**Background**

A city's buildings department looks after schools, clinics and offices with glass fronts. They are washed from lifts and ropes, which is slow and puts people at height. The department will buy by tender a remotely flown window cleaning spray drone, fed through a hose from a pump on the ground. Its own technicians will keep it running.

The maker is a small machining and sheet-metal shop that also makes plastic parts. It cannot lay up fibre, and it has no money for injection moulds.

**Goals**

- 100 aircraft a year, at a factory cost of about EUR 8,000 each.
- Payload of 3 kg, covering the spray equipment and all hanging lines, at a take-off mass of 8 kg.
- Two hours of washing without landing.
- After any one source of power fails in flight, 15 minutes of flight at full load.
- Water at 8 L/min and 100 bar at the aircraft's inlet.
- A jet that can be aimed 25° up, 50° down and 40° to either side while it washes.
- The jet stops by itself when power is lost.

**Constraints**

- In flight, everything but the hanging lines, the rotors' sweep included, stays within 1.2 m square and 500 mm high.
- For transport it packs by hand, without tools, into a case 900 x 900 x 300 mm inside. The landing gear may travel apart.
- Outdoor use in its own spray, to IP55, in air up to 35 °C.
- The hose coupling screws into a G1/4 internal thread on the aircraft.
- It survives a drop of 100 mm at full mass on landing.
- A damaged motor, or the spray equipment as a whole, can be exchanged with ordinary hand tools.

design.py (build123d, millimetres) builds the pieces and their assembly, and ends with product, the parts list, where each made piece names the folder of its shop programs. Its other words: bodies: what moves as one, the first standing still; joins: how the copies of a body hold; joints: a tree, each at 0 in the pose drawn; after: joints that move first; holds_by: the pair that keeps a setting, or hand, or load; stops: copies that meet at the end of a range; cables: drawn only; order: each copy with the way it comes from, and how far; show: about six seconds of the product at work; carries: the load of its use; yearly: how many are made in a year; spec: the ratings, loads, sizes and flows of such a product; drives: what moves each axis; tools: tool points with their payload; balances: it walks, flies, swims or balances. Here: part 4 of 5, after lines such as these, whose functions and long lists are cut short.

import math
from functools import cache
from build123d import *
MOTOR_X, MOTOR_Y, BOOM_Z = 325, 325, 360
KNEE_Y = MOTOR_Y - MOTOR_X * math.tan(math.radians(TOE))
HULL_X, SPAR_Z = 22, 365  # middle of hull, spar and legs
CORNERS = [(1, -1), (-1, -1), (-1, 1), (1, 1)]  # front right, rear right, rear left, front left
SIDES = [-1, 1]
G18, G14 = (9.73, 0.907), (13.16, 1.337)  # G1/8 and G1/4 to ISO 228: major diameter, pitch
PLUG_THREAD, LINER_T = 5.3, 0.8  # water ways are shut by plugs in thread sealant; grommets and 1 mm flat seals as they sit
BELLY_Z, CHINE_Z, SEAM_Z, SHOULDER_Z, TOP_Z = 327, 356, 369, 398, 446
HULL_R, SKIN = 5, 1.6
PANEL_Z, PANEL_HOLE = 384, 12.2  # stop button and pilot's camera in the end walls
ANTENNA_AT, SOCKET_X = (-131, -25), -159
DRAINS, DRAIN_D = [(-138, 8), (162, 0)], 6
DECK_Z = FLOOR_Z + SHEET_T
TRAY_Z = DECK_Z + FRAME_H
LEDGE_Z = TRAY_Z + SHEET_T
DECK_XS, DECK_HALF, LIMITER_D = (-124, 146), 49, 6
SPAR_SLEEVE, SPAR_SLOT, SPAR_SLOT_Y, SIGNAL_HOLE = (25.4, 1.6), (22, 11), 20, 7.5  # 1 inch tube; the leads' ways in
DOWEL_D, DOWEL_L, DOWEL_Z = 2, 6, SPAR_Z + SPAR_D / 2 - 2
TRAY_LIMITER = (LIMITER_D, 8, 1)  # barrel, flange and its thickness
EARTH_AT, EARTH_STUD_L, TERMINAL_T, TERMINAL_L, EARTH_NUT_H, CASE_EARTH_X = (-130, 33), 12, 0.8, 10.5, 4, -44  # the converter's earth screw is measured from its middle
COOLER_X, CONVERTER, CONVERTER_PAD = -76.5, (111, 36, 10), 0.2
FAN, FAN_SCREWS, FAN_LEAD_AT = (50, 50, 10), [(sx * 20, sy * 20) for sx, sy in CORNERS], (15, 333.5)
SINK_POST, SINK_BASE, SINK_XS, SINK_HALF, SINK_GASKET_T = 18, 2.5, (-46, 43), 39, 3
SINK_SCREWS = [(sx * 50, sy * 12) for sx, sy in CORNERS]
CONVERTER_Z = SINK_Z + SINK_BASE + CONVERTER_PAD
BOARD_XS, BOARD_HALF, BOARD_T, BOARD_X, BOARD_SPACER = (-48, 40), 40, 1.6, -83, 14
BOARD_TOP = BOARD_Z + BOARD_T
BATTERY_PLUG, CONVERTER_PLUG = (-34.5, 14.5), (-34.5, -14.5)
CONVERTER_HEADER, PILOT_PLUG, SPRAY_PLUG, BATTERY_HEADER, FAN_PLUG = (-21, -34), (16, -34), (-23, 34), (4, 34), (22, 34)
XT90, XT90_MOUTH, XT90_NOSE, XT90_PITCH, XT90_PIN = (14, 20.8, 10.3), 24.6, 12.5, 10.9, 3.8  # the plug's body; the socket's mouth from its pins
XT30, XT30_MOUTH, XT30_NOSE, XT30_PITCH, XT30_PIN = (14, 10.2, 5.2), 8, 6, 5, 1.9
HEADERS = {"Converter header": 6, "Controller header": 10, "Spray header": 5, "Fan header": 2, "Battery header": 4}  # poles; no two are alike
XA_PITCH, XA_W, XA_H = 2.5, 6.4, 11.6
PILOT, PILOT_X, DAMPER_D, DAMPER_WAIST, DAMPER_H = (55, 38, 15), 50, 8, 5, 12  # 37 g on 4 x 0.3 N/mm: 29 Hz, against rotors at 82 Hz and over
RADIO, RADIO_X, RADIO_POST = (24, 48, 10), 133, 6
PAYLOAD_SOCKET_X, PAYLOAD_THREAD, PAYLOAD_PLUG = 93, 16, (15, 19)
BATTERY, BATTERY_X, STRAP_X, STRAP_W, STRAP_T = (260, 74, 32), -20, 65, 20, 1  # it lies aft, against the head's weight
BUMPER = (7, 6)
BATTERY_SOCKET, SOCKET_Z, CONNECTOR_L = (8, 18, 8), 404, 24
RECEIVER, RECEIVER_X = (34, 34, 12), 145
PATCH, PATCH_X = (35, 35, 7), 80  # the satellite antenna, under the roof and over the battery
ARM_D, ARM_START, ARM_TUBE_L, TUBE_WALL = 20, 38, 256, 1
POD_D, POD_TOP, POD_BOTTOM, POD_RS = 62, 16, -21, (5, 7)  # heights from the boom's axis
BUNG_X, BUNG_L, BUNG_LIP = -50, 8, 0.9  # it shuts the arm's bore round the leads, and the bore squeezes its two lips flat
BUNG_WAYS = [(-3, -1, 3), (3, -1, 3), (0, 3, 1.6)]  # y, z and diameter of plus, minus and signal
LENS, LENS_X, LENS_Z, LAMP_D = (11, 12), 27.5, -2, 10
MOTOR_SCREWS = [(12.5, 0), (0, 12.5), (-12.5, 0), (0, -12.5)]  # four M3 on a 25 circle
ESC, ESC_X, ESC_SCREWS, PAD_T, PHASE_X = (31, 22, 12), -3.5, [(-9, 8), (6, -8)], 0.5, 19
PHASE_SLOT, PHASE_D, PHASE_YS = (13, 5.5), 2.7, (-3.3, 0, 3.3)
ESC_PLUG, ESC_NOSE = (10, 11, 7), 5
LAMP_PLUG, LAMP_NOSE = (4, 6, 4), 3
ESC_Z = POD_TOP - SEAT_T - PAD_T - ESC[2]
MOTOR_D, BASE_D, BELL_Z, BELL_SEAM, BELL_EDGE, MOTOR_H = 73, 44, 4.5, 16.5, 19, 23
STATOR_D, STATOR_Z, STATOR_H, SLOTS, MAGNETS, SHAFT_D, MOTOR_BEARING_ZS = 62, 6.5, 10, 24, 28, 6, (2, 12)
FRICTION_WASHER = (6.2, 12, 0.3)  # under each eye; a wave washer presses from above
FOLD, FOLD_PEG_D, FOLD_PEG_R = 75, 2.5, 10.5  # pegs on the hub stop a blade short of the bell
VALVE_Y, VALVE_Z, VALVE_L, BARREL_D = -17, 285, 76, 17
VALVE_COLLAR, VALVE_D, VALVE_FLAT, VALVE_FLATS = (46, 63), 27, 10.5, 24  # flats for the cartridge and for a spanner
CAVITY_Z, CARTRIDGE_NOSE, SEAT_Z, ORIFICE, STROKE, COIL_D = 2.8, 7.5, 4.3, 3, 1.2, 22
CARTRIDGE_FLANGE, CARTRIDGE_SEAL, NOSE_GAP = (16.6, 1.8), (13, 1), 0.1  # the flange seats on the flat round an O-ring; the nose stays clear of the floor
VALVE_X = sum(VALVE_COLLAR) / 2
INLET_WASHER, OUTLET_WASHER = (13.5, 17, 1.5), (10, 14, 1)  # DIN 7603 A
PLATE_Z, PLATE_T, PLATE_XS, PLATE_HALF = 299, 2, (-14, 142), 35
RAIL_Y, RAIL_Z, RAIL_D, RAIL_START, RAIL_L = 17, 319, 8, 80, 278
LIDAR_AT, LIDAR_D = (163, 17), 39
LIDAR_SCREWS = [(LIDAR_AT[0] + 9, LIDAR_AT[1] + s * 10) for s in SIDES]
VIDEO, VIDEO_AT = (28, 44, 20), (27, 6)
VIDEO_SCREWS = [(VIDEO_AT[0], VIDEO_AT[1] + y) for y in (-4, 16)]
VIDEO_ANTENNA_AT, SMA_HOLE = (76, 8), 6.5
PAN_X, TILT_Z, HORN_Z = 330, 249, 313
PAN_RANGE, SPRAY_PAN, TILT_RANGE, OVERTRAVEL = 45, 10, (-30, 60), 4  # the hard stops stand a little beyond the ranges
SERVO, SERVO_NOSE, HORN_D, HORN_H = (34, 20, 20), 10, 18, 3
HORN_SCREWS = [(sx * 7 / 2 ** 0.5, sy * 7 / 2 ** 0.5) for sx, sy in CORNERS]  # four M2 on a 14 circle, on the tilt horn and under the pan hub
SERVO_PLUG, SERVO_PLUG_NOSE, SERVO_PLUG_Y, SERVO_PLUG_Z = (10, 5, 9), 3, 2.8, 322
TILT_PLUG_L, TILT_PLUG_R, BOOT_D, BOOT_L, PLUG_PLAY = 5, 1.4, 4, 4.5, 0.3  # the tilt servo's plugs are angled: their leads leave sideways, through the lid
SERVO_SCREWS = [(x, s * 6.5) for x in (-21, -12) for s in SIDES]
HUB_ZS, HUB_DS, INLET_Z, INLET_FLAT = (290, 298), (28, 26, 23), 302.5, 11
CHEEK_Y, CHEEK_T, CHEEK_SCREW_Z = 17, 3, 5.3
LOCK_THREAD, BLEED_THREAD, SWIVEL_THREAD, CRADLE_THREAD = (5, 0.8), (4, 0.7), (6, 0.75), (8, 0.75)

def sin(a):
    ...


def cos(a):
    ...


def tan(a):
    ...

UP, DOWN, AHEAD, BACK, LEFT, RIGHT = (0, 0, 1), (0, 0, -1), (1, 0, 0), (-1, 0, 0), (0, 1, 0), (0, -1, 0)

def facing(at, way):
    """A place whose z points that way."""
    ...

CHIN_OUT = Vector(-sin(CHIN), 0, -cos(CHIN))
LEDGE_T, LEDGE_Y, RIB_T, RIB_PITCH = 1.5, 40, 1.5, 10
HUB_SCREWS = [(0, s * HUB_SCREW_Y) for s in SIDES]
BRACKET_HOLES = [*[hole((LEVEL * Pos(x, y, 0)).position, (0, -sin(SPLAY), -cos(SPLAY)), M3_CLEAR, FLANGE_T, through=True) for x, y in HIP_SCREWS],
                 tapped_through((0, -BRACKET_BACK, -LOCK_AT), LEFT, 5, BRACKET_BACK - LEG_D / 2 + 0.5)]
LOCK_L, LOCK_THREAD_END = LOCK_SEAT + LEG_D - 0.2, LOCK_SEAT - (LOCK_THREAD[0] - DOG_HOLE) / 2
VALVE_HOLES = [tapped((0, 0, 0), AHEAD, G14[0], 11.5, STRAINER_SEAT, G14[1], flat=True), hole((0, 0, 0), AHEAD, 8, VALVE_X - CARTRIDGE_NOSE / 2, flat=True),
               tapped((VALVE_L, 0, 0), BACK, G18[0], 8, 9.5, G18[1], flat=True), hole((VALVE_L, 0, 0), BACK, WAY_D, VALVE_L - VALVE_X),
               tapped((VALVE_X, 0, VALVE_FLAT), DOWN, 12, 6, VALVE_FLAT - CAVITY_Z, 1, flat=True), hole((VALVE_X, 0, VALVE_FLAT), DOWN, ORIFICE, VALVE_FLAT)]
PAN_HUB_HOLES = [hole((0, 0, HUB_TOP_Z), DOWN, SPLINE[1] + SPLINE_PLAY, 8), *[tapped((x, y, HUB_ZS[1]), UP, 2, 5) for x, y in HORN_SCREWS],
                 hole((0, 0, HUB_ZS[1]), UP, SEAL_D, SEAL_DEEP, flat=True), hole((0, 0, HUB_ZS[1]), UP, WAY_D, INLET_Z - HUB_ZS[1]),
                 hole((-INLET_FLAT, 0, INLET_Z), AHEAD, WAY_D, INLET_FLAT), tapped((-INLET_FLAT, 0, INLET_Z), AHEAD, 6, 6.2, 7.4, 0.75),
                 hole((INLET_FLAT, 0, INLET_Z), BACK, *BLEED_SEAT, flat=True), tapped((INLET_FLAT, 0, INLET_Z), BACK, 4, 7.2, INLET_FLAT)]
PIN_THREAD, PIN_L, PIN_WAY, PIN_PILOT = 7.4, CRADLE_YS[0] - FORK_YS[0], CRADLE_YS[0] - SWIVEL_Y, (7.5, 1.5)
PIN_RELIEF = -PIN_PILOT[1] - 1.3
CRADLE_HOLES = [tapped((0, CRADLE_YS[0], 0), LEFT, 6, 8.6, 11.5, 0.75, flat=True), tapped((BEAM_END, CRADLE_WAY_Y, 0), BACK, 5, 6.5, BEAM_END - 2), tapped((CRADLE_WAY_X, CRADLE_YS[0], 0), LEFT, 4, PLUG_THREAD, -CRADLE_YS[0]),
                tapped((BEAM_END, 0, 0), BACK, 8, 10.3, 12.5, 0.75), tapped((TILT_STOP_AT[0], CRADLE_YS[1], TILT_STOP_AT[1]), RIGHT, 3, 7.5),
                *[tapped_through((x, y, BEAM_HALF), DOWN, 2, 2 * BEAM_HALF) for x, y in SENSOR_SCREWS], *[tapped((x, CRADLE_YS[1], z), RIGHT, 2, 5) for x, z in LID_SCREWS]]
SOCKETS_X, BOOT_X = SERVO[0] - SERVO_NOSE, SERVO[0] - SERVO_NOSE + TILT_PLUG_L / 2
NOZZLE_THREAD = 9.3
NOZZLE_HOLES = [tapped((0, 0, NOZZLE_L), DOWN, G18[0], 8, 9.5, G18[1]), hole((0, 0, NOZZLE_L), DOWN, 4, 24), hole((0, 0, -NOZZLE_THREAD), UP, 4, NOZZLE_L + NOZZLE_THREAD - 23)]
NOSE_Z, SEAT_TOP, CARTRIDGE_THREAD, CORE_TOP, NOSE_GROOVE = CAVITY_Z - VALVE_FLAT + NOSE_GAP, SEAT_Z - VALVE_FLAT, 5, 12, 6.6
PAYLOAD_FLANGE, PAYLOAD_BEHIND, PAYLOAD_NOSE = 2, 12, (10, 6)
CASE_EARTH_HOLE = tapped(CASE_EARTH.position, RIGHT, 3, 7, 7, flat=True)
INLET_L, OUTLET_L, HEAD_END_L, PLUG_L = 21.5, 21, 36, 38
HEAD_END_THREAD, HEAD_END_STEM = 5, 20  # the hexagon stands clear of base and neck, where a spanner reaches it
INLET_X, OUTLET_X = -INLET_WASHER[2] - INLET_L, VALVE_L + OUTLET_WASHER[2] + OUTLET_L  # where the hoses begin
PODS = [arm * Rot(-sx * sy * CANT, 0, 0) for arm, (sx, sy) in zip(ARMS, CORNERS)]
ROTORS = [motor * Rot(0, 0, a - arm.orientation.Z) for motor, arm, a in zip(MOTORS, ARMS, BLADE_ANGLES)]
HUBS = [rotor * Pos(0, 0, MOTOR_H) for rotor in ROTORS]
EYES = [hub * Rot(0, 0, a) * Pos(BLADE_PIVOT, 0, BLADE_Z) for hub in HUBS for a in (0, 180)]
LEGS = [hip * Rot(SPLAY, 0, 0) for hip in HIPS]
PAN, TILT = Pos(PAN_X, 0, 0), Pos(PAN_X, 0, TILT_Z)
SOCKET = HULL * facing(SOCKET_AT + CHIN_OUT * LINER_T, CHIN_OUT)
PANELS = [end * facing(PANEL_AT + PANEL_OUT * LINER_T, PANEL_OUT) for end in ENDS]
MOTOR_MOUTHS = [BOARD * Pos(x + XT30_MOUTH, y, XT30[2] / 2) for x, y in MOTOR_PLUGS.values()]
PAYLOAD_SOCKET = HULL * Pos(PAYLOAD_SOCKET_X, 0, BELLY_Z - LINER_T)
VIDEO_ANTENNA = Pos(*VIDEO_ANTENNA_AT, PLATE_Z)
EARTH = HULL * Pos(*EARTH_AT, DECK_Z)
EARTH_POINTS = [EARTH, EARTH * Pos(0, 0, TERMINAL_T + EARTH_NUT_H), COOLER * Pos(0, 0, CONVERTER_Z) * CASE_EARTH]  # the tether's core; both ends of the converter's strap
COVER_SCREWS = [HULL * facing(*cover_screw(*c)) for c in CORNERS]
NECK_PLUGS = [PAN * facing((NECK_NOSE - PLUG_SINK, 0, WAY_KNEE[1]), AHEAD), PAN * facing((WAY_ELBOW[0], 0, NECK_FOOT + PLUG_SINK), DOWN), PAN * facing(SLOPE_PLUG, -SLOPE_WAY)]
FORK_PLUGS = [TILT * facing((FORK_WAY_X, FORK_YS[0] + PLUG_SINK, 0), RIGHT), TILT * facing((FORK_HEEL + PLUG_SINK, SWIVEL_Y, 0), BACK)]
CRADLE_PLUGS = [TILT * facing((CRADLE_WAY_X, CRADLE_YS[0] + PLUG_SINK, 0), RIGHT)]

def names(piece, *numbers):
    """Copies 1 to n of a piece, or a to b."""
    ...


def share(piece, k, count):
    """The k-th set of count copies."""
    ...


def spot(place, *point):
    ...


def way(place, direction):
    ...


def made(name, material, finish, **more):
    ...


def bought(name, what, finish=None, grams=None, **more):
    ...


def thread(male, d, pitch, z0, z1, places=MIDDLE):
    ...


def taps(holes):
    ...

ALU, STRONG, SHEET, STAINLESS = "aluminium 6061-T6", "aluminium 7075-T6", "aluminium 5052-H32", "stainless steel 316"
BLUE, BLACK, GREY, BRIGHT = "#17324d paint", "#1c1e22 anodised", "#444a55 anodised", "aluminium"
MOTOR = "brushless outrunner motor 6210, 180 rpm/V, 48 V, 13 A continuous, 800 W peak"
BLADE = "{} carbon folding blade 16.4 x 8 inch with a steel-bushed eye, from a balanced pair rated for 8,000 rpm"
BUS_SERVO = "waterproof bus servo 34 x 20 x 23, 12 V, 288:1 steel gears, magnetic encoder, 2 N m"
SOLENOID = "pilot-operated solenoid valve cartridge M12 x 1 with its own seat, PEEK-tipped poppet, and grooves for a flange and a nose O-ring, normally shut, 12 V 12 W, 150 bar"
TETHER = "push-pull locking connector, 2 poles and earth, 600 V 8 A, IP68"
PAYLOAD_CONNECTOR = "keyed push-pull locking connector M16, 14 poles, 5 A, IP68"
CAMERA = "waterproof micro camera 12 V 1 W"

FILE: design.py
# A4-70. Those in metal go in with medium thread locker; cover, floor and payload screws pass PC-ABS, which that would craze, and have a polyamide patch instead.
SCREWS = {"ISO7380 M3x5": ["Controller screw"], "ISO7380 M3x6": ["Cover screw", "Board screw", "Clamp screw", "Lidar screw", "Video screw", "Earth screw"], "ISO7380 M3x8": ["Sink screw", "Cheek screw", "Hanger screw"],
          "ISO7380 M3x10": ["Floor screw", "Tray screw"], "ISO4762 M3x8": ["Tilt stop"], "ISO4762 M3x10": ["Seat screw", "Hip screw"], "ISO4762 M3x12": ["Pinch screw"], "ISO4762 M3x14": ["Radio screw"],
          "ISO4762 M3x16": ["Receiver screw"], "ISO4762 M3x25": ["Rail screw"], "ISO4762 M3x35": ["Payload screw"],
          "ISO4762 M2x6": ["Tilt horn screw", "Sensor screw"], "ISO4762 M2x12": ["Neck screw"], "ISO4762 M2x16": ["Speed controller screw"], "ISO4762 M2x20": ["Drum screw"],
          "ISO10642 M2x6": ["Cap screw", "Lid screw"], "ISO10642 M3x8": ["Motor screw", "Pivot screw", "Fan screw"], "ISO10642 M3x14": ["Hub screw"],
          "ISO4026 M3x4": ["Rail set screw"], "ISO4026 M3x5": ["Valve set screw"], "ISO4026 M4x4": ["Way plug"], "ISO4026 M5x5": ["Cradle plug"]}

PIECES = dict([
    made("Belly", "PC-ABS", BLUE), made("Cover", "PC-ABS", "#171c26 paint"), made("Body shell", "PA12", BLUE),
    *[made(name, "foam", "black rubber") for name in ("Belly gasket", "Cover gasket", "Spar seal", "Sink gasket", "Seat gasket")],
    made("Deck", ALU, BRIGHT), made("Battery tray", SHEET, BRIGHT), made("Spar", ALU, BLACK), made("Spar sleeve", ALU, BLACK), made("Side frame", ALU, BRIGHT),
    made("Duct", "PA12", "#444a55 paint"), made("Heat sink", "aluminium 6063-T6", GREY), made("Distribution board", "FR4", "green"),
    made("Right wing", "PA12", BLUE), made("Left wing", "PA12", BLUE), made("Side lens", "acrylic", "#b4bac0 plastic"),
    made("Arm tube", ALU, BLACK), made("Arm fairing", "PA12", BLUE), made("Pod", "PA12", BLUE), made("Pod lens", "resin", "#6f8796 plastic"), made("Motor seat", ALU, BLACK),
    made("Propeller hub", STRONG, BLACK), made("Clamp plate", STRONG, BLACK),
    made("Leg block", ALU, BLACK), made("Leg bracket", ALU, "#2b2e35 anodised", threads=taps(BRACKET_HOLES)), made("Leg", STRONG, "#30343e anodised"), made("Skid", STRONG, BLACK), made("Tee", "PA12", "#444a55 paint"),
    made("Lock screw", STRONG, "#a3231f anodised", threads=thread(True, *LOCK_THREAD, -1.6, -LOCK_THREAD_END)), made("Sleeve", "rubber EPDM", "#d2cfc0 plastic"),
    made("Payload plate", SHEET, BLACK), made("Hanger", ALU, "#8d9094 anodised"), made("Rail block", ALU, BLACK), made("Rail", STRONG, BLACK),
    made("Valve body", STAINLESS, "stainless steel", threads=taps(VALVE_HOLES)), made("Valve clamp", ALU, BRIGHT),
    made("Head base", ALU, BLACK), made("Head cap", SHEET, BLACK), made("Pan hub", ALU, BLACK, threads=taps(PAN_HUB_HOLES)), made("Neck", ALU, BLACK), made("Drum", ALU, BLACK), made("Fork", ALU, BLACK),
    made("Cheek", SHEET, BLACK), made("Cradle", ALU, BLACK, threads=taps(CRADLE_HOLES)), made("Cradle lid", SHEET, BLACK),
    made("Bleed screw", STAINLESS, "blackened steel", threads=thread(True, *BLEED_THREAD, -1.4, -6)), made("Swivel pin", STAINLESS, "stainless steel", threads=thread(True, *SWIVEL_THREAD, PIN_RELIEF, -PIN_THREAD)),
    made("Nozzle", STAINLESS, "blackened steel", threads=thread(True, *CRADLE_THREAD, -1.3, -NOZZLE_THREAD) + taps(NOZZLE_HOLES)),
    *[bought(name, size, material=STAINLESS) for size, uses in SCREWS.items() for name in uses],
    *[bought(f"{hand} blade", BLADE.format(hand.lower()), "#23272f plastic", 13, material="carbon-epoxy") for hand in ("Anticlockwise", "Clockwise")],
    bought("Blade spring", "DIN137 M6", material="stainless spring steel 301"), bought("Friction washer", "PTFE washer {} x {} x {}".format(*FRICTION_WASHER), "white plastic", 0.05, material="PTFE"),
    bought("Cover insert", "INSERT M3x4"), bought("Arm bung", f"slit three-hole cable sealing insert {ARM_D - 2 * TUBE_WALL} x {BUNG_L}", "black rubber", 2.2, material="rubber EPDM"),
    bought("Floor limiter", f"compression limiter M3, {LIMITER_D} x {SKIN}", "stainless steel", 0.25, material=STAINLESS),
    bought("Seat limiter", "flanged compression limiter M3, 4.5 x 6.5", "stainless steel", 0.5, material=STAINLESS),
    bought("Tray limiter", f"flanged compression limiter M3, {LIMITER_D} x {LEDGE_T + TRAY_LIMITER[2]}", "stainless steel", 0.6, material=STAINLESS),
    bought("Pinch nut", "ISO4032 M3", material=STAINLESS), bought("Wave washer", "DIN137 M5", material="stainless spring steel 301"), bought("Dowel", f"ISO2338 {DOWEL_D}x{DOWEL_L}", material=STAINLESS),
    bought("Earth stud", f"STUD M3x{EARTH_STUD_L}"), bought("Earth terminal", "toothed ring terminal M3", "tin", 0.4, material="copper"), bought("Earth nut", "ISO10511 M3"),
    bought("Clinch nut", "CLINCH M3"), bought("Blind nut", "blind self-clinching nut M3", "stainless steel", 0.9, material=STAINLESS, threads=thread(False, 3, 0.5, -0.9, 5.5)),
    bought("Board standoff", f"STANDOFF M3x{SINK_POST}"), bought("Radio standoff", f"STANDOFF M3x{RADIO_POST}"), bought("Stud", "STUD M3x5"),
    bought("Battery stop", "push-in rubber bumper {} x {}".format(*BUMPER), "black rubber", 0.3, material="rubber EPDM"),
    bought("Board spacer", f"hexagon spacer M3 x {BOARD_SPACER}, male and female", BRIGHT, 1, material=ALU, threads=thread(True, 3, 0.5, 0, -8) + thread(False, 3, 0.5, BOARD_SPACER, BOARD_SPACER - 7)),
    bought("Drain valve", f"one-way duckbill drain valve {DRAIN_D} mm", "black rubber", 0.2, material="rubber EPDM"),
    bought("Sealing washer", "captive sealing washer 3 x 6.5 x 0.5", "black rubber", 0.02, material="rubber EPDM"),
    *[bought(f"{name} seal", f"flat seal {size} x 1", "black rubber", 0.1, material="rubber EPDM") for name, size in (("Panel", "12 x 15"), ("Payload", "16 x 20"), ("Antenna", "6.35 x 12"))],
    *[bought(f"{name} sealant", "polyurethane sealant", "black rubber", grams, material="rubber") for name, grams in (("Sink", 0.4), ("Lead", 0.15))],
    bought("Floor seal", "bonded seal M3, 3.6 x 7.5 x 1", "stainless steel", 0.2, material=STAINLESS),
    *[bought(f"{name} seal", f"ORING {size}", material="rubber EPDM") for name, size in (("Face", "4x1"), ("Swivel", "8x1"), ("Bleed", "3x1"), ("Cartridge", "{}x{}".format(*CARTRIDGE_SEAL)))],  # 90 Shore A
    *[bought(f"{name} washer", "soft copper sealing ring DIN 7603 A, {} x {} x {}".format(*size), "copper", material="copper") for name, size in (("Inlet", INLET_WASHER), ("Outlet", OUTLET_WASHER))],
    bought("Battery", "semi-solid lithium-ion pack 12S 8.6 Ah, 44.4 V 380 Wh, 80 A at peak, with protection board, fuse, thermistor and an enable loop that switches it off when open; it charges through its main leads, at 8.6 A at most", "#2a4f8f plastic", 1250),
    bought("Battery plug", "keyed right-angle anti-spark plug, 90 A, with two signal pins", "#d9b310 plastic", 9),
    bought("Strap", "hook and loop battery strap 20 mm", "black fabric", 5, material="fabric"),
    bought("Converter", "isolated DC-DC converter 400 V to 49 V, 2 kW, fused, with ideal diode, earth point, a trim input that lowers it to 36 V and an enable loop that switches it off when open", BRIGHT, 145,
           threads=thread(False, 3, 0.5, 0, 7, SINK_SCREWS) + taps([CASE_EARTH_HOLE])),
    bought("Converter pad", f"thermal pad {CONVERTER_PAD} mm, 3 W/mK", "#8b98a8 plastic", 2, material="silicone"),
    bought("Fan", "waterproof fan 50 x 50 x 10 with M3 inserts, 12 V 2 W, IP68", "black plastic", 22, threads=thread(False, 3, 0.5, 0, FAN[2], FAN_SCREWS)),
    *[bought(f"{use} {side}", f"{kind} keyed connector, right-angle board socket and cable plug, {amps} A", "#d9b310 plastic", grams) for use, kind, amps, grams in (("Power", "XT90", 90, 8), ("Motor", "XT30", 30, 1.2)) for side in ("socket", "plug")],
    *[bought(name, f"JST XA header with latching plug, {poles} poles, 3 A a pole", "white plastic", 0.2 * poles) for name, poles in HEADERS.items()],
    bought("Pod plug", "sealed keyed plug, two 30 A poles and two signal pins, IP67", "#d9b310 plastic", 2),
    bought("Lamp plug", "sealed keyed plug, 2 poles, 1 A", "black plastic", 0.3), bought("Motor fuse", "surface-mounted fuse 30 A, 60 V DC", "white plastic", 0.3),
    bought("Servo plug", "sealed keyed bus plug, 3 poles, 5 A", "black plastic", 0.8), bought("Tilt plug", "sealed keyed right-angle bus plug with moulded boot, 3 poles, 5 A", "black plastic", 0.6),
    bought("Damper", "waisted silicone gel damper 8 x 12, 0.3 N/mm, M3 female both ends", "black rubber", 1.5, threads=thread(False, 3, 0.5, 0, 4) + thread(False, 3, 0.5, DAMPER_H, DAMPER_H - 4)),
    bought("Flight controller", "flight controller with gyros and barometer, 5 V 2.5 W", "black plastic", 37), bought("Radio", "control and telemetry radio 5 V 3 W", "#555b63 plastic", 25),
    bought("Satellite receiver", "RTK satellite receiver with compass, 5 V 1 W", "black plastic", 16), bought("Satellite antenna", "self-adhesive RTK patch antenna 35 x 35 with coax plug", "#cfcab8 plastic", 20),
    bought("Payload socket", PAYLOAD_CONNECTOR, "black plastic", 9, threads=thread(True, PAYLOAD_THREAD, 1, 0, 8)), bought("Payload plug", PAYLOAD_CONNECTOR, "black plastic", 9),
    bought("Payload nut", "panel nut M16 x 1", "stainless steel", 2.5, material=STAINLESS, threads=thread(False, PAYLOAD_THREAD, 1, 0, 2.8)),
    bought("Antenna", "flexible panel antenna 2.4 GHz, SMA", "black plastic", 14, threads=thread(True, 6.35, 0.706, 0, 7)), bought("Antenna nut", "SMA nut 1/4-36", "brass", 0.6, threads=thread(False, 6.35, 0.706, 0, 2.5)),
    bought("Video antenna", "stub panel antenna 5.8 GHz, SMA", "black plastic", 5, threads=thread(True, 6.35, 0.706, 0, 7)),
    bought("Tether socket", TETHER, "#2b2630 plastic", 10, threads=thread(True, 12, 1, 0, -8)), bought("Tether plug", TETHER, "#cfcab8 plastic", 14),
    bought("Pilot camera", "waterproof M12 panel camera 12 V 1 W", "black plastic", 8, threads=thread(True, 12, 1, 0, -8)),
    bought("Stop button", "latching push switch M12, two normally closed gold contacts, IP67, 24 V 1 A", "#a3231f plastic", 7, threads=thread(True, 12, 1, 0, -8)), bought("Panel nut", "panel nut M12 x 1", "stainless steel", 1.2, threads=thread(False, 12, 1, 0, 2.5)),
    bought("Lamp", "potted LED lamp module 5 V 0.5 W", "white plastic", 1), bought("Thermal pad", "thermal gap pad 0.5 mm", "#8b98a8 plastic", 1, material="silicone"),
    bought("Speed controller", "potted brushless speed controller 12S 40 A, with lamp output; its braking ends at 54 V", "black plastic", 26),
    bought("Motor base", MOTOR, BLACK, 24, threads=thread(False, 3, 0.5, 0, 5.5, MOTOR_SCREWS)), bought("Motor stator", MOTOR, "copper", 102),
    bought("Motor bearing outer", MOTOR, "stainless steel", 1.8), bought("Motor bearing inner", MOTOR, "stainless steel", 0.9), bought("Motor clip", MOTOR, "stainless steel", 0.1),
    bought("Motor bell", MOTOR, BLACK, 72, threads=thread(False, 3, 0.5, MOTOR_H, MOTOR_H - 5.5, HUB_SCREWS)),
    bought("Rail plug", "rubber tube end plug 8 mm", "black rubber", 0.6, material="rubber EPDM"), bought("Edge trim", "rubber edge trim for a 3 mm wall", "black rubber", 0.4, material="rubber EPDM"),
    *[bought(f"{name} grommet", f"rubber grommet {size}", "black rubber", 0.2, material="rubber EPDM") for name, size in (("Seat", "{} x {}".format(*PHASE_SLOT)), ("Spar", SIGNAL_HOLE))],
    bought("Solenoid", SOLENOID, BLACK, 62, material=STAINLESS, threads=thread(True, 12, 1, 0, -CARTRIDGE_THREAD)), bought("Plunger", SOLENOID, "stainless steel", 7, material=STAINLESS),
    bought("Strainer", "thimble strainer 100 mesh for G1/4", "stainless steel", 2, material=STAINLESS),
    bought("Inlet coupling", "locking quick coupling G1/4 with DN6 crimp ferrule, 200 bar", "stainless steel", 28, material=STAINLESS, threads=thread(True, *G14, 0, -12)),
    bought("Outlet hose end", "swivel hose end G1/8 with bend guard, DN3, 200 bar", "stainless steel", 14, material=STAINLESS, threads=thread(True, *G18, 0, -8)),
    bought("Head hose end", "long-stem swivel hose end M6 x 0.75, DN3, 200 bar", "blackened steel", 9, material=STAINLESS, threads=thread(True, 6, 0.75, 0, -HEAD_END_THREAD)),
    bought("Lidar", "scanning lidar 360 degrees, 12 V 1.5 W, IP65", "black plastic", 45, threads=thread(False, 3, 0.5, 0, -4, [(x - LIDAR_AT[0], y - LIDAR_AT[1]) for x, y in LIDAR_SCREWS])),
    bought("Video transmitter", "sealed video transmitter 12 V 4 W", "black plastic", 32, threads=thread(False, 3, 0.5, 0, 5, [(0, y - VIDEO_AT[1]) for x, y in VIDEO_SCREWS])),
    bought("Servo case", BUS_SERVO, "#50555e plastic", 36, threads=thread(False, 2, 0.4, -HORN_H, -HORN_H - 5, SERVO_SCREWS) + thread(False, 2, 0.4, -HORN_H - SERVO[2], 5 - HORN_H - SERVO[2], SERVO_SCREWS)),
    bought("Servo horn", BUS_SERVO, BRIGHT, 4, threads=thread(False, 2, 0.4, 0, -HORN_H, HORN_SCREWS)), bought("Servo shaft", BUS_SERVO, "stainless steel", 2),
    *[bought(f"{name} bearing {side}", f"sealed stainless {kind}", "stainless steel", grams)
      for name, kind, grams in (("Pan", "double-row angular ball bearing 3801, 12 x 21 x 7", 4), ("Tilt", "ball bearing MR128, 8 x 12 x 3.5", 0.5)) for side in ("outer", "inner")],
    bought("Pan clip", "snap ring for a 12 mm shaft", "stainless steel", 0.2, material="stainless spring steel 301", flexible=True),
    bought("Fan tip", "flat fan spray tip 1/8 inch, 45 degrees, 1.2 mm", "blackened steel", 5, material=STAINLESS, threads=thread(True, *G18, 0, -7)),
    bought("Aiming camera", CAMERA, "#b9bcbc plastic", 6), bought("Camera lens", CAMERA, "black plastic", 2), bought("Range sensor", "waterproof laser range sensor 12 V 0.5 W", "#d5dae0 plastic", 7),
])

ROTOR_NAMES = ["front right rotor", "rear right rotor", "rear left rotor", "front left rotor"]
TURNS = [1, -1, 1, -1]


def blades(k):
    return share("Anticlockwise blade" if TURNS[k - 1] > 0 else "Clockwise blade", (k + 1) // 2, 2)


BLADES = [(f"{name} blade {n}", name, copy) for k, name in enumerate(ROTOR_NAMES, 1) for n, copy in enumerate(blades(k), 1)]  # body, rotor, copy
BODIES = {"frame": ["Belly-1"],
          **{name: [f"{p}-{k}" for p in ("Motor bell", "Motor clip", "Propeller hub", "Clamp plate")] + [c for p in ("Motor bearing inner", "Hub screw", "Pivot screw", "Friction washer", "Blade spring") for c in share(p, k, 2)]
             for k, name in enumerate(ROTOR_NAMES, 1)},
          **{name: [copy] for name, rotor, copy in BLADES},
          "yoke": ["Pan hub-1", "Pan bearing inner-1", "Pan clip-1", "Head hose end-1", "Bleed screw-1", "Bleed seal-1", "Neck-1", "Drum-1", "Fork-1", "Cheek-1", "Tilt bearing outer-1", "Servo shaft-1", "Servo horn-1",
                   *names("Neck screw", 4), *names("Drum screw", 4), *names("Face seal", 3), *names("Swivel seal", 2), *names("Way plug", 5), *names("Cheek screw", 2), *names("Tilt horn screw", 4)],
          "cradle": ["Cradle-1", "Cradle lid-1", *names("Tilt plug", 2), "Servo case-2", "Swivel pin-1", "Tilt bearing inner-1", "Nozzle-1", "Fan tip-1", "Aiming camera-1", "Camera lens-1", "Range sensor-1",
                     "Tilt stop-1", "Way plug-6", "Cradle plug-1", *names("Lid screw", 7), *names("Sensor screw", 4)],
          "plunger": ["Plunger-1"]}

BOARD_PARTS = names("Power socket", 2) + names("Motor socket", 4) + names("Motor fuse", 4) + [f"{name}-1" for name in HEADERS]
WINGS = ["Right wing-1", "Left wing-1"]
JOINS = [
    *[[c, "Deck-1", "press"] for c in names("Blind nut", 6) + names("Board standoff", 4) + names("Radio standoff", 2) + names("Stud", 4) + ["Earth stud-1"]],
    *[[f"Cover insert-{k}", f"Body shell-{1 if sx > 0 else 2}", "press"] for k, (sx, sy) in enumerate(CORNERS, 1)], *[[c, "Battery tray-1", "press"] for c in names("Clinch nut", 2) + names("Battery stop", 4)],
    *[[c, "Spar sleeve-1", "press"] for c in names("Edge trim", 2) + ["Spar grommet-1"]], *[[f"Seat grommet-{k}", f"Motor seat-{k}", "press"] for k in range(1, 5)], *[[c, "Belly-1", "press"] for c in names("Drain valve", 2)],
    *[[c, "Distribution board-1", "solder"] for c in BOARD_PARTS],
    # epoxy, but for the self-adhesive foam gaskets and satellite antenna
    *[[c, "Spar-1", "glue"] for c in ["Spar sleeve-1"] + names("Side frame", 2) + names("Leg block", 2) + names("Dowel", 5) + WINGS], ["Body shell-1", "Body shell-2", "glue"],
    *[j for k, (sx, sy) in enumerate(CORNERS, 1) for j in ([f"Arm tube-{k}", WINGS[sy > 0], "glue"], *[[f"{c}-{k}", f"Arm tube-{k}", "glue"] for c in ("Arm fairing", "Pod")],
                                                      *[[f"{c}-{k}", f"Pod-{k}", "glue"] for c in ("Pod lens", "Lamp", "Seat gasket")])],
    *[j for k in (1, 2) for j in ([f"Side lens-{k}", WINGS[k - 1], "glue"], [f"Leg-{k}", f"Tee-{k}", "glue"], [f"Skid-{k}", f"Tee-{k}", "glue"], [f"Belly gasket-{k}", f"Body shell-{k}", "glue"],
                                  ["Cover gasket-1", f"Body shell-{k}", "glue"])],
    ["Sink gasket-1", "Duct-1", "glue"], ["Satellite antenna-1", "Cover-1", "glue"],
    # polyurethane sealant pots the phase leads, runs round the duct, and beds the limiters and the deck in the belly
    *[[f"Lead sealant-{k}", f"Seat grommet-{k}", "glue"] for k in range(1, 5)],
    ["Sink sealant-1", "Duct-1", "glue"], *[[c, "Belly-1", "glue"] for c in ["Sink sealant-1", "Deck-1"] + names("Floor limiter", 14)],
    # anaerobic sealant locks and seals the head's water threads
    ["Head hose end-1", "Pan hub-1", "glue"], *[[c, "Cradle-1", "glue"] for c in ("Cradle plug-1", "Swivel pin-1", "Nozzle-1")],
    *[[f"Way plug-{k}", c, "glue"] for k, c in enumerate(["Neck-1"] * len(NECK_PLUGS) + ["Fork-1"] * len(FORK_PLUGS) + ["Cradle-1"], 1)],
    *[j for k in range(1, 5) for j in ([f"Pod-{k}", f"Arm tube-{k}", "clamp"], [f"Arm bung-{k}", f"Arm tube-{k}", "press"], [f"Pod plug-{k}", f"Speed controller-{k}", "press"], [f"Lamp plug-{k}", f"Speed controller-{k}", "press"])],
    *[[c, rail, "clamp"] for c in names("Rail block", 2) for rail in names("Rail", 2)],
    *[[c, "Battery-1", "tie"] for c in names("Strap", 2)],  # hook and loop, round battery and tray
    *[j for k in (1, 2) for j in ([f"Rail plug-{k}", f"Rail-{k}", "press"], *[[c, f"Skid-{k}", "press"] for c in share("Sleeve", k, 2)])],
    ["Pan bearing outer-1", "Head base-1", "press"], ["Pan hub-1", "Pan bearing inner-1", "press"], ["Tilt bearing outer-1", "Fork-1", "press"],
    ["Battery plug-1", "Battery-1", "press"], *[[c, "Servo case-1", "press"] for c in names("Servo plug", 2)], *[[c, "Servo case-2", "press"] for c in names("Tilt plug", 2)],
]


def put(what, direction=None, travel=40):
    step = {"put": [what] if isinstance(what, str) else what}
    return {**step, "from": list(direction), "travel": travel} if direction else step


def led(what, *moves):
    return {"put": [what] if isinstance(what, str) else what, "path": [list(move) for move in moves]}


def along(place, distance):
    return Vector(way(place, UP)) * distance


def group(name, *steps):
    return {"group": name, "steps": list(steps)}


def pod_steps(k):
    """The pod is bonded on with the leads hanging out of its top; its drive is plugged in on the way down, and comes out again by four screws."""
    pod = PODS[k - 1]
    up, down, out = (way(pod, direction) for direction in (UP, DOWN, AHEAD))
    motor = [f"Motor {p}-{k}" for p in ("base", "stator", "bell", "clip")] + share("Motor bearing outer", k, 2) + share("Motor bearing inner", k, 2)
    return [group(f"drive {k}", put(f"Motor seat-{k}"), put(f"Seat grommet-{k}", down), put(motor, up), put(share("Motor screw", k, 4), down), {"put": [f"Lead sealant-{k}"], "in_place": "poured"},
                  put(f"Thermal pad-{k}", down), put(f"Speed controller-{k}", down), put(share("Speed controller screw", k, 2), down), put(f"Pod plug-{k}", way(pod, BACK)), put(f"Lamp plug-{k}", out)),
            group(f"pod {k}", put(f"Pod-{k}"), put(f"Pinch nut-{k}", way(pod, LEFT)), put(f"Lamp-{k}", out), put(f"Pod lens-{k}", out), put(f"Seat gasket-{k}", up)),
            put(f"Arm tube-{k}", out, 60), put(f"Arm fairing-{k}", out, 230), put(f"Arm bung-{k}", out), put(f"@pod {k}", out, 75), put(f"Pinch screw-{k}", way(pod, RIGHT)),
            put(f"@drive {k}", up), put(share("Seat limiter", k, 4), down, 50), put(share("Seat screw", k, 4), down, 50)]


def propeller_steps(k):
    layers = [f"Propeller hub-{k}", share("Friction washer", k, 2), blades(k), share("Blade spring", k, 2), f"Clamp plate-{k}", share("Hub screw", k, 2) + share("Pivot screw", k, 2)]
    return [put(what, way(HUBS[k - 1], UP)) for what in layers]


def leg_steps(k):
    leg = LEGS[k - 1]
    return [group(f"leg {k}", put(f"Skid-{k}"), put(f"Tee-{k}", AHEAD, 220), put(f"Leg-{k}", way(leg, UP)), *[put(c, (s, 0, 0), 60) for c, s in zip(share("Sleeve", k, 2), SIDES)]),
            put(f"Leg bracket-{k}", DOWN), put(share("Hip screw", k, 4), DOWN, 50), put(f"@leg {k}", way(leg, DOWN)),
            *[led(f"{piece}-{k}", Vector(way(leg, RIGHT)) * (LOCK_L + 1), (0, 0, -60)) for piece in ("Wave washer", "Lock screw")]]


def plug_steps(first, places):
    return [put(f"Way plug-{k}", way(place, UP), 20) for k, place in enumerate(places, first)]


ORDER = [
    put("Belly-1"), put("Panel seal-3", CHIN_OUT), put("Tether socket-1", CHIN_OUT), led("Panel nut-3", CHIN_OUT * -14, (0, 0, 50)), put("Antenna seal-1", DOWN), put("Antenna-1", DOWN), put("Antenna nut-1", UP, 50),
    put("Payload seal-1", DOWN), put("Payload socket-1", DOWN), put("Payload nut-1", UP, 50), put(names("Drain valve", 2), DOWN), put(names("Floor limiter", 14), UP, 50),
    group("deck", put("Deck-1"), put(names("Blind nut", 6), UP), put(names("Board standoff", 4) + names("Radio standoff", 2) + names("Stud", 4) + ["Earth stud-1"], DOWN)),
    put("@deck", UP, 60), *[put(f"Earth {piece}-{k}", UP, 50) for k in (1, 2) for piece in ("terminal", "nut")],
    group("duct", put("Duct-1"), put("Fan-1", UP), put(names("Fan screw", 4), DOWN), put("Sink gasket-1", UP)), put("@duct", UP, 60),
    group("cooler", put("Heat sink-1"), put("Converter pad-1", UP), put("Converter-1", UP), put(names("Sink screw", 4), DOWN), put("Earth terminal-3", LEFT), put("Earth screw-1", LEFT)),
    put("@cooler", UP, 50), put(names("Board spacer", 4), UP, 50),
    group("spar", put("Spar-1"), put("Spar sleeve-1", LEFT, 340), put(names("Edge trim", 2), BACK), put("Spar grommet-1", AHEAD),
          *[put(f"{p}-{k}", (0, s, 0), 270) for p in ("Side frame", "Spar seal", "Leg block") for k, s in enumerate(SIDES, 1)], put(names("Dowel", 5), UP)),
    put("@spar", UP, 60), put(names("Floor seal", 8), DOWN), put(names("Floor screw", 8), DOWN), {"put": ["Sink sealant-1"], "in_place": "poured"},
    group("board", put("Distribution board-1"), put(BOARD_PARTS, UP)), put("@board", UP, 50), put(names("Board screw", 4), UP, 50),
    led(names("Power plug", 2), (-XT90_NOSE - 1, 0, 0), (0, 0, 50)), led(names("Motor plug", 4), (XT30_NOSE + 1, 0, 0), (0, 0, 50)),
    put(names("Damper", 4), UP, 60), put("Flight controller-1", UP, 50), put(names("Controller screw", 4), UP, 50), put("Radio-1", UP, 60), put(names("Radio screw", 2), UP, 60),
    *[put(wing, (0, s, 0), 240) for wing, s in zip(WINGS, SIDES)], *[step for k in range(1, 5) for step in pod_steps(k)], *[put(f"Side lens-{k}", (0, s, 0)) for k, s in enumerate(SIDES, 1)],
    *leg_steps(1), *leg_steps(2),
    group("tilt servo", put(["Servo case-2", "Servo horn-1"]), put(names("Tilt plug", 2), AHEAD)),
    group("cradle", put("Cradle-1"), *plug_steps(6, CRADLE_PLUGS), put("Cradle plug-1", AHEAD), put("@tilt servo", LEFT), put("Cradle lid-1", LEFT),
          put(names("Lid screw", 7) + ["Tilt stop-1"], LEFT), put("Nozzle-1", AHEAD), put("Fan tip-1", AHEAD),
          put(["Aiming camera-1", "Camera lens-1"], UP), put(names("Sensor screw", 2), UP), put("Range sensor-1", DOWN), put(names("Sensor screw", 3, 4), DOWN)),
    group("neck", put("Neck-1"), *plug_steps(1, NECK_PLUGS)),
    group("fork", put("Fork-1"), *plug_steps(4, FORK_PLUGS), put("Swivel seal-2", LEFT, 5), put("Swivel seal-1", RIGHT), put(["Tilt bearing outer-1", "Tilt bearing inner-1"], RIGHT)),
    group("head", put("Head base-1"), put(["Pan bearing outer-1", "Pan bearing inner-1"], UP), put("Pan hub-1", DOWN), put("Pan clip-1", UP),
          put(["Servo case-1", "Servo shaft-1"], UP), put("Head cap-1", UP), put(names("Cap screw", 8), UP), put(names("Servo plug", 2), BACK),
          put("Face seal-1", DOWN), put("@neck", DOWN), put(names("Neck screw", 4), DOWN, 60), put("Head hose end-1", BACK), put("Bleed seal-1", AHEAD), put("Bleed screw-1", AHEAD),
          group("drum", put("Drum-1"), put("Face seal-2", BACK), put("Face seal-3", AHEAD)), put("@drum", AHEAD, 90), put("@fork", AHEAD, 80), put(names("Drum screw", 4), BACK),
          put("@cradle", AHEAD, 60), put("Swivel pin-1", RIGHT), put("Cheek-1", LEFT), put(names("Cheek screw", 2) + names("Tilt horn screw", 4), LEFT)),
    # the valve's pressure joints are tightened and tested on the bench, with the body held by its flats
    group("cartridge", put(["Solenoid-1", "Plunger-1"]), put("Cartridge seal-1", DOWN), put("Face seal-4", DOWN)),
    group("valve", put("Valve body-1"), put("@cartridge", UP), put("Valve clamp-1", BACK), put("Valve clamp-2", AHEAD), put(names("Valve set screw", 2), DOWN),
          put("Outlet washer-1", AHEAD), put("Outlet hose end-1", AHEAD), put("Strainer-1", BACK, 60), put("Inlet washer-1", BACK), put("Inlet coupling-1", BACK)),
    group("spray set", put("Payload plate-1"), put("Video antenna-1", DOWN), put("Antenna nut-2", UP), put(["Hanger-1", *names("Rail block", 2)], UP), put(names("Hanger screw", 2), DOWN),
          put(names("Rail", 2), AHEAD, 120), put(names("Rail screw", 4), DOWN), put("Video transmitter-1", UP), put(names("Video screw", 2), DOWN), put("@valve", DOWN, 50), put(names("Clamp screw", 4), UP),
          put("Lidar-1", DOWN), put(names("Lidar screw", 2), UP), put("@head", AHEAD, 90), put(names("Rail set screw", 2), UP), put(names("Rail plug", 2), AHEAD)),
    put("@spray set", DOWN, 60), put(names("Payload screw", 6), DOWN, 60), put("Payload plug-1", DOWN, 50),
    group("tray", put("Battery tray-1"), put(names("Clinch nut", 2), DOWN), put(names("Battery stop", 4), UP)), put("@tray", UP),
    *[step for k, (s, unit) in enumerate(((1, "Pilot camera-1"), (-1, "Stop button-1")), 1) for step in (
        group(f"shell {k}", put(f"Body shell-{k}"), put(f"Belly gasket-{k}", DOWN), *[put(f"Cover insert-{n}", way(COVER_SCREWS[n - 1], UP)) for n, c in enumerate(CORNERS, 1) if c[0] == s],
              *[put(c, way(PANELS[k - 1], UP)) for c in (f"Panel seal-{k}", unit)], led(f"Panel nut-{k}", along(PANELS[k - 1], -14), (0, 0, 50))), put(f"@shell {k}", UP))],
    put(names("Tray limiter", 8), UP), put(names("Tray screw", 8), UP), put("Satellite receiver-1", UP), put(names("Receiver screw", 2), UP),
    put("Battery-1", UP, 50), {"put": names("Strap", 2), "in_place": "tied"}, led("Battery plug-1", (-9, 0, 0), (0, 0, 50)), put("Cover gasket-1", UP, 50),
    group("cover", put("Cover-1"), put("Satellite antenna-1", DOWN, 50)), put("@cover", UP, 50),
    *[put(f"{piece}-{k}", way(place, UP), 20) for k, place in enumerate(COVER_SCREWS, 1) for piece in ("Sealing washer", "Cover screw")],
    *[step for k in range(1, 5) for step in propeller_steps(k)],
    put("Tether plug-1", CHIN_OUT),
]


def lead(d, colour, *corners):
    """A cable on the frame through straight runs, each corner rounded to a little over three diameters."""
    points, radius = [Vector(c) for c in corners], 3.2 * d
    through = [(points[0], (points[1] - points[0]).normalized())]
    for a, b, c in zip(points, points[1:], points[2:]):
        u, v = (b - a).normalized(), (c - b).normalized()
        reach = max(radius * tan(u.get_angle(v) / 2), d)
        through += [(b - u * reach, u), (b + v * reach, v)]
    through.append((points[-1], (points[-1] - points[-2]).normalized()))
    through = [t for k, t in enumerate(through) if k == 0 or (t[0] - through[k - 1][0]).length > 0.8]
    return {"d": d, "finish": colour, "through": [["frame", [round(v, 1) for v in p], [round(v, 3) for v in u]] for p, u in through]}


def hanging(d, colour, *points):
    """A cable that hangs through (body, point) or (body, point, direction)."""
    return {"d": d, "finish": colour, "through": [[p[0], list(p[1]), list(p[2] if len(p) > 2 else (Vector(points[k + 1][1]) - Vector(points[k - 1][1])).normalized())] for k, p in enumerate(points)]}


def inside(x, y, z):
    return x + HULL_X, y, z

def on_board(plug, z, dx=0.0, dy=0.0):
    return inside(BOARD_X + plug[0] + dx, plug[1] + dy, z)


RED, DARK, WHITE, HOSE = "red rubber", "black rubber", "white rubber", "#2a5ca8 plastic"
HOSE_D, TETHER_D, TIE_AT, TIE_TETHER = 13, 4.4, (-179, -17, 67), (5, 7.2)
TIE = facing(TIE_AT, (0.2, 0, 1))
TIE_LOOP = TIE * Rot(0, 0, 55) * Pos(2.2, 0, 0)
PLUG_Z, OVER_Z = BOARD_TOP + XA_H, TRAY_Z - 2.1  # the headers' tops, and the level at which their leads run over the spar
PILOT_TOP, CONNECTOR_Z = DECK_Z + DAMPER_H + PILOT[2], SOCKET_Z - BATTERY_SOCKET[2] / 2 - 2


def pod_leads(corner, pod):
    sx, sy = corner
    x, y, z = spot(MOTOR_MOUTHS[CORNERS.index(corner)], XT30[0], 0, 0)
    lane, esc_out, plug_z = SPAR_Z + 2.8 * sx, ESC_X + ESC[0] / 2, ESC_Z - ESC_PLUG[2] / 2 - 0.5
    found = []

    def through_bung(y, z, d):
        return [spot(pod, x, y, z) for x in (BUNG_X - 6, BUNG_X + BUNG_L + 4)]
    for colour, e, bore in zip((RED, DARK), (-XT30_PITCH / 2, XT30_PITCH / 2), BUNG_WAYS):
        across = -0.7 * e * sy
        slot = [inside(across, y + e, lane)] if sx > 0 else [(x + 5, y + e, z), inside(-15, y + e + 7.5 * sy, lane), inside(across, y + e + 15 * sy, lane)]
        found.append(lead(3, colour, (x, y + e, z), *slot, inside(across, sy * (KNEE_Y + 1) + e * sx * 0.7, BOOM_Z + 2 + 2 * sx),
                          *through_bung(*bore), spot(pod, -22, bore[0], plug_z), spot(pod, -ESC_PLUG[0], bore[0], plug_z)))
    top, side, level = PILOT_X - 19 + 2 * sx, 1.1 * sy, SPAR_Z + 1.1 * sx
    found.append(lead(1.6, WHITE, inside(top, side, PILOT_TOP), inside(top, side, level), inside(5.5, side, level), inside(5.5, sy * (KNEE_Y + 1), BOOM_Z + 4.5 + 1.1 * sx),
                      *through_bung(*BUNG_WAYS[2]), spot(pod, -19, 0, plug_z + 0.5), spot(pod, -ESC_PLUG[0], 0, plug_z)))
    found += [lead(PHASE_D, DARK, spot(pod, PHASE_X, y, POD_TOP + STATOR_Z - 1.7), spot(pod, PHASE_X, y, 7), spot(pod, esc_out, y, 2)) for y in PHASE_YS]
    # the lamp's lead has a loop of slack, so that the drive comes out before it is unplugged
    slack = [(19, -3, LENS_Z), (19, -3, -15), (19, 10, -15), (19, 10, plug_z), (19, 0, plug_z)]
    return found + [lead(1.4, WHITE, *[spot(pod, *p) for p in ((LENS_X - 3, -3, LENS_Z), *slack, (ESC_NOSE + 4 + LAMP_PLUG[0], 0, plug_z))])]


def twin(apart, *corners):
    """Two cores side by side."""
    return [lead(1.4, colour, *[Vector(c) + Vector(apart) * s * 0.75 for c in corners]) for colour, s in zip((RED, DARK), SIDES)]


BOOT_Y = CHEEK_Y + HORN_Z - SERVO_PLUG_Z + SERVO_PLUG[2] / 2 + BOOT_L


def head_lead(d, side, *onward):
    """From the boot of the tilt servo's upper (1) or lower (-1) plug."""
    return hanging(d, DARK, ("cradle", spot(TILT, BOOT_X, BOOT_Y, side * SERVO_PLUG_Y), LEFT), *onward)


def up_the_yoke(y):
    """A slack bow under the tilt axis, then up beside the neck and over the sweep of the hose end."""
    return [("cradle", spot(TILT, 1, 27 + y, -18), BACK), ("yoke", spot(TILT, -16, 20 + y, -23)), ("yoke", spot(TILT, -33, 14 + y, -27), BACK), ("yoke", spot(TILT, -45, 14 + y, -15), UP), ("yoke", spot(TILT, -45, 14.5 + y, 0), UP),
            ("yoke", spot(TILT, -42, 12 + y, 24)), ("yoke", spot(TILT, -27, 14 + y, 41)), ("yoke", spot(PAN, -17, 16 + y, 302), UP), ("frame", spot(PAN, -28, 14 + y, 310.5), BACK)]


CONVERTER_END, CONVERTER_MID = COOLER_X - CONVERTER[0] / 2, CONVERTER_Z + CONVERTER[2] / 2
XT90_END, XT90_Z, RISER_X = BOARD_X + BATTERY_PLUG[0] - XT90_MOUTH - XT90[0], BOARD_TOP + XT90[2] / 2, BATTERY_X - BATTERY[0] / 2 - CONNECTOR_L + 3
PAYLOAD_TOP, SERVO_LEAD_X = BELLY_Z - LINER_T + PAYLOAD_BEHIND, SERVO_NOSE - SERVO[0] - SERVO_PLUG[0]
FAN_LEAD_X, PATCH_Z = COOLER_X + FAN_LEAD_AT[0], TOP_Z - SKIN - PATCH[2] / 2


def from_payload_plug(turn, z):
    return spot(PAYLOAD_SOCKET, PAYLOAD_PLUG[0] / 2 * cos(turn), PAYLOAD_PLUG[0] / 2 * sin(turn), z - BELLY_Z + LINER_T)


# Rails. 400 V DC, 5 A: ground station, tether, tail socket, converter; the tether's earth core has the first nut of the deck's stud, and a strap from the second bonds the converter's case.
# The heat sink is bare under the four screws that go into that case and at the four standoffs of the deck.
# 44 to 50 V, 23 A in loaded hover and 68 A at full thrust: converter (40 A, behind its ideal diode) and battery (the rest), each on its XT90, to the board's planes.
# The battery floats on this bus behind a shunt of its own, without a diode: the 20 A of four braking rotors flow back into it and lift the bus by 1.4 V.
# The board's charge regulator reads that shunt and trims the converter below 49 V, so that it never charges with more than 4.3 A (0.5 C), whatever the rotors take; without that signal the converter gives 36 V.
# The same, 17 A each at most: four XT30 outlets, each with a 30 A fuse, to the speed controllers' plugs; their three phases reach each stator and their 5 V outlet lights the pod's lamp.
# 12 V, 4 A from the board's step-down: the converter's fan; and through the payload socket one bus for pan servo, tilt servo and range sensor, the solenoid from the board's switch,
# and from the flight controller the lidar and the video transmitter with the aiming camera. The flight controller also feeds the pilot's camera.
# 5 V, 2 A from the second step-down: flight controller, and through it radio and satellite receiver. Radio, receiver and video transmitter each have a coax to their antenna.
# The flight controller commands each speed controller by a white lead, and the servo bus (with the encoders) and the valve through the board.
# Battery and converter each run only while their own enable loop is closed, by their own header and their own normally closed contact of the stop button. Pressing it cuts every drive; the valve then shuts by its spring.
# A parted lead, a loose plug or a short to ground switches that one source off and leaves the other. The flight controller reads both loops: it arms only with both closed, and lands if one opens.
# Turning rotors are stopped from afar, by the radio's kill switch; the button is pressed once they stand.
# The ground pump gives 8 L/min at 100 bar; the loop and the head's ways take 30, which leaves 70 bar and 16 N of recoil at the tip.
CABLES = [
    hanging(HOSE_D, HOSE, ("frame", (INLET_X, VALVE_Y, VALVE_Z), BACK), *[("frame", (x, VALVE_Y, z)) for x, z in ((-57, 280), (-86, 263), (-111, 237), (-137, 196), (-157, 147), (-169, 106))],
            ("frame", TIE_AT, (-0.2, 0, -1)), ("frame", (-188, VALVE_Y, 6)), ("frame", (-195, VALVE_Y, -70)), ("frame", (-199, VALVE_Y, -153), (-0.03, 0, -1))),
    hanging(TETHER_D, DARK, ("frame", spot(SOCKET, 0, 0, PLUG_L), CHIN_OUT), *[("frame", p) for p in ((-154, 0, 262), (-156, 0, 220), (-159, -1, 172), (-165, -5, 121))],
            ("frame", spot(TIE, *TIE_TETHER, 0), (-0.2, 0, -1)), ("frame", (-180, -9, -13)), ("frame", (-183, -9, -153), DOWN)),
    hanging(1.6, HOSE, *[("frame", spot(TIE_LOOP, 9.6 * cos(a), 7.8 * sin(a), a / 220), way(TIE_LOOP, Vector(-9.6 * sin(a), 7.8 * cos(a), 0.26).normalized())) for a in range(-270, 450, 45)]),
    hanging(6, HOSE, ("frame", (OUTLET_X, VALVE_Y, VALVE_Z), AHEAD), *[("frame", p) for p in ((121, -17, 281), (139, -17, 268), (154, -16, 243), (170, -14, 214), (187, -12, 195), (210, -10, 188), (231, -8, 198), (240, -6, 222))],
            *[("yoke", p) for p in ((242, -4, 253), (246, -2, 279), (260, 0, 297))], ("yoke", (PAN_X - INLET_FLAT - HEAD_END_L, 0, INLET_Z), AHEAD)),
    *[cable for corner, pod in zip(CORNERS, PODS) for cable in pod_leads(corner, pod)],
    *[lead(2, colour, spot(Pos(0, y, 0) * SOCKET, 0, 0, -11), inside(-153, y, 348), inside(-146, y - 7, CONVERTER_MID - 1), inside(CONVERTER_END, y - 7, CONVERTER_MID - 1)) for colour, y in ((RED, -2.5), (DARK, 0))],
    lead(2, "#7fae2c plastic", spot(Pos(0, 2.5, 0) * SOCKET, 0, 0, -11), inside(-153, 2.5, 348), inside(-152, 17, 344), inside(-149, EARTH_AT[1], DECK_Z + 4), spot(EARTH, -TERMINAL_L, 0, 1.7)),
    lead(2, "#7fae2c plastic", *[spot(EARTH_POINTS[k], -x, 0, 1.7) for k, x in ((1, TERMINAL_L), (1, 18), (2, 27), (2, TERMINAL_L))]),
    *[lead(4, colour, inside(CONVERTER_END, 9 + e, CONVERTER_MID), inside(XT90_END - 15 - 0.7 * (e + 5.5), 9 + e, CONVERTER_MID), inside(XT90_END - 15 - 0.7 * (e + 5.5), CONVERTER_PLUG[1] + e, XT90_Z), inside(XT90_END, CONVERTER_PLUG[1] + e, XT90_Z))
      for colour, e in ((RED, XT90_PITCH / 2), (DARK, -XT90_PITCH / 2))],
    *[lead(4.5, colour, inside(RISER_X, BATTERY_PLUG[1] + e, CONNECTOR_Z), inside(RISER_X, BATTERY_PLUG[1] + e, XT90_Z), inside(XT90_END, BATTERY_PLUG[1] + e, XT90_Z)) for colour, e in ((RED, XT90_PITCH / 2), (DARK, -XT90_PITCH / 2))],
    *[cable for s, header, dx in ((1, CONVERTER_HEADER, -3), (-1, BATTERY_HEADER, -2)) for cable in twin(
        LEFT, spot(PANELS[1], 0, 2 * s, -14), inside(-150, -2 * s, OVER_Z), inside(-128, -39.5 * s, OVER_Z), on_board(header, OVER_Z, dx), on_board(header, PLUG_Z, dx))],
    lead(1.6, WHITE, inside(-162, BATTERY_PLUG[1], CONNECTOR_Z), inside(-162, BATTERY_PLUG[1], 381.5), inside(-135, 40.5, 381.5), inside(-95, 40.5, 381.5), on_board(BATTERY_HEADER, 381.5, 2), on_board(BATTERY_HEADER, PLUG_Z, 2)),
    lead(1.6, WHITE, inside(CONVERTER_END, -15, CONVERTER_MID), inside(-138, -15, CONVERTER_MID), inside(-138, -29, CONVERTER_MID), inside(-138, -29, 381.5), inside(-112, -29, 381.5), on_board(CONVERTER_HEADER, 381.5, 3), on_board(CONVERTER_HEADER, PLUG_Z, 3)),
    lead(1.6, DARK, inside(FAN_LEAD_X, FAN[1] / 2, FAN_LEAD_AT[1]), inside(FAN_LEAD_X, 39.5, FAN_LEAD_AT[1]), inside(-29, 39.5, FAN_LEAD_AT[1] + 4), inside(-29, 36, OVER_Z), on_board(FAN_PLUG, OVER_Z), on_board(FAN_PLUG, PLUG_Z)),
    lead(2, DARK, on_board(PILOT_PLUG, PLUG_Z), on_board(PILOT_PLUG, OVER_Z), inside(0, -30, OVER_Z), inside(PILOT_X - 12, -12, OVER_Z), inside(PILOT_X - 12, -12, PILOT_TOP)),
    lead(2, DARK, inside(PILOT_X + 10, -PILOT[1] / 2, 347), inside(PILOT_X + 10, -29, 347), inside(100, -29, 344), inside(108, -12, 341), inside(RADIO_X - RADIO[0] / 2, -12, 341)),
    lead(1.8, DARK, inside(RADIO_X, -RADIO[1] / 2, 340), inside(RADIO_X, -54, 343), inside(-126, -54, 346), inside(*ANTENNA_AT, 346), inside(*ANTENNA_AT, BELLY_Z + 7 - LINER_T)),
    *twin((0.6, 0.6, 0.5), inside(RECEIVER_X - 8, RECEIVER[1] / 2, 393), inside(RECEIVER_X - 8, 26, 393), inside(RECEIVER_X - 8, 26, 372), inside(PILOT_X, 12, 368), inside(PILOT_X, 12, PILOT_TOP)),
    lead(1.8, DARK, inside(PATCH_X + PATCH[0] / 2, 0, PATCH_Z), inside(108, 0, PATCH_Z), inside(124, -40, 424), inside(RECEIVER_X, -34, 412), inside(RECEIVER_X, 0, 412), inside(RECEIVER_X, 0, LEDGE_Z + RECEIVER[2])),
    *twin(LEFT, spot(PANELS[0], 0, 0, -14), inside(172.5, 0, PANEL_Z - 1), inside(172.5, 0, 366), inside(PILOT_X, -14, 366), inside(PILOT_X, -14, PILOT_TOP)),
    lead(2, DARK, on_board(SPRAY_PLUG, PLUG_Z), on_board(SPRAY_PLUG, OVER_Z), inside(-75, 28, OVER_Z), inside(0, 28, OVER_Z), inside(PAYLOAD_SOCKET_X, 2, OVER_Z), inside(PAYLOAD_SOCKET_X, 2, PAYLOAD_TOP)),
    lead(2.6, DARK, inside(PILOT_X + 14, -2, PILOT_TOP), inside(PILOT_X + 14, -2, 368), inside(PAYLOAD_SOCKET_X, -2, 368), inside(PAYLOAD_SOCKET_X, -2, PAYLOAD_TOP)),
    lead(2.6, DARK, from_payload_plug(200, 311), (78, -3.5, 311), (VALVE_X + 8.4, VALVE_Y + 7.1, 311)),
    lead(2.6, DARK, from_payload_plug(20, 312), (170, SERVO_PLUG_Y, 312), (200, SERVO_PLUG_Y, RAIL_Z), spot(PAN, -60, SERVO_PLUG_Y, SERVO_PLUG_Z), spot(PAN, SERVO_LEAD_X, SERVO_PLUG_Y, SERVO_PLUG_Z)),
    lead(2, DARK, from_payload_plug(165, 316), (VIDEO_AT[0] + VIDEO[0] / 2, 2, 316)),
    lead(2, DARK, from_payload_plug(-15, 308), (146, 2, 308), (*LIDAR_AT, 308), (*LIDAR_AT, PLATE_Z)),
    lead(1.8, DARK, spot(VIDEO_ANTENNA, 0, 0, 7), spot(VIDEO_ANTENNA, 0, 0, 13), (VIDEO_AT[0] + VIDEO[0] / 2, VIDEO_ANTENNA_AT[1], PLATE_Z + 13)),
    head_lead(1.6, 1, ("cradle", spot(TILT, 32, 23.5, 0), (0.85, 0, -0.5)), ("cradle", spot(TILT, 37, 18, -10)), ("cradle", spot(TILT, 37, 8, -15), RIGHT), ("cradle", spot(TILT, 37, 5, -15), RIGHT)),
    head_lead(2.6, -1, ("cradle", spot(TILT, 20, 26.5, -9.5), (-0.75, 0, -0.66)), *up_the_yoke(0), ("frame", spot(PAN, -60, 13, 308), BACK), ("frame", spot(PAN, -70, 5, 314), (0, -0.75, 0.66)), ("frame", spot(PAN, -58, -SERVO_PLUG_Y, SERVO_PLUG_Z), AHEAD),
              ("frame", spot(PAN, SERVO_LEAD_X, -SERVO_PLUG_Y, SERVO_PLUG_Z), AHEAD)),
    hanging(1.6, DARK, ("cradle", spot(TILT, 36, 5, 17), LEFT), ("cradle", spot(TILT, 36, 10, 17), LEFT), ("cradle", spot(TILT, 29, 24, 9)), ("cradle", spot(TILT, 17, 29.5, -11)), *up_the_yoke(2.3),
            ("frame", spot(PAN, -70, 15, 311), BACK), ("frame", (200, 8, RAIL_Z), BACK), *[("frame", (x, y, RAIL_Z), BACK) for x, y in ((143, 4), (130, 4), (115, 10), (92, 4), (80, 4))], ("frame", (VIDEO_AT[0] + VIDEO[0] / 2, 10, 318), BACK)),
]

SHUT, OPEN = {"valve": -STROKE}, {"valve": 0}
SCENES = [(1, {"pan": -SPRAY_PAN, "tilt": TILT_RANGE[0]}), (1.6, {"pan": SPRAY_PAN, "tilt": TILT_RANGE[1]}), (0.2, SHUT), (1, {"pan": PAN_RANGE, "tilt": 0}), (1.6, {"pan": -PAN_RANGE}), (0.8, {"pan": 0}), (0.2, OPEN)]
SHOW = [{"move": {**{name: turn * 900 * sum(s for s, _ in SCENES[:k]) for name, turn in zip(ROTOR_NAMES, TURNS)}, **head}, "seconds": seconds, "steady": True} for k, (seconds, head) in enumerate(SCENES, 1)]
product = {
    "name": "Window cleaning spray drone", "yearly": 100, "pieces": PIECES, "bodies": BODIES, "joins": JOINS, "order": ORDER, "cables": CABLES, "balances": True,
    "joints": [*[{"name": name, "type": "hinge", "on": "frame", "moves": name, "at": tuple(rotor.position), "axis": way(rotor, UP)} for name, rotor in zip(ROTOR_NAMES, ROTORS)],
               *[{"name": name, "type": "hinge", "on": rotor, "moves": name, "at": tuple(eye.position), "axis": way(eye, UP), "range": [-FOLD, FOLD], "holds_by": [f"Blade spring-{k}", copy]}
                 for k, ((name, rotor, copy), eye) in enumerate(zip(BLADES, EYES), 1)],
               # The flight controller opens the valve only within SPRAY_PAN of straight ahead, and shuts it before the head pans further; to spray further aside the aircraft turns.
               # There 16 N of recoil, 0.3 m ahead of the centre of mass, yaw it with 0.83 N m. Drag and cant give 0.034 N m a newton of thrust, so 2.0 N m in the lightest hover.
               {"name": "pan", "type": "hinge", "on": "frame", "moves": "yoke", "at": (PAN_X, 0, HORN_Z), "axis": UP, "range": [-PAN_RANGE, PAN_RANGE], "after": SHUT},
               {"name": "tilt", "type": "hinge", "on": "yoke", "moves": "cradle", "at": (PAN_X, 0, TILT_Z), "axis": LEFT, "range": TILT_RANGE},
               {"name": "valve", "type": "slide", "on": "frame", "moves": "plunger", "at": (VALVE_X, VALVE_Y, VALVE_Z + VALVE_FLAT), "axis": UP, "range": [-STROKE, 0]}],
    "stops": [*[{"joint": "valve", "at": end, "between": ["Plunger-1", "Solenoid-1"]} for end in (-STROKE, 0)],
              *[{"joint": name, "at": s * FOLD, "between": [copy, f"Propeller hub-{ROTOR_NAMES.index(rotor) + 1}"]} for name, rotor, copy in BLADES for s in SIDES]],
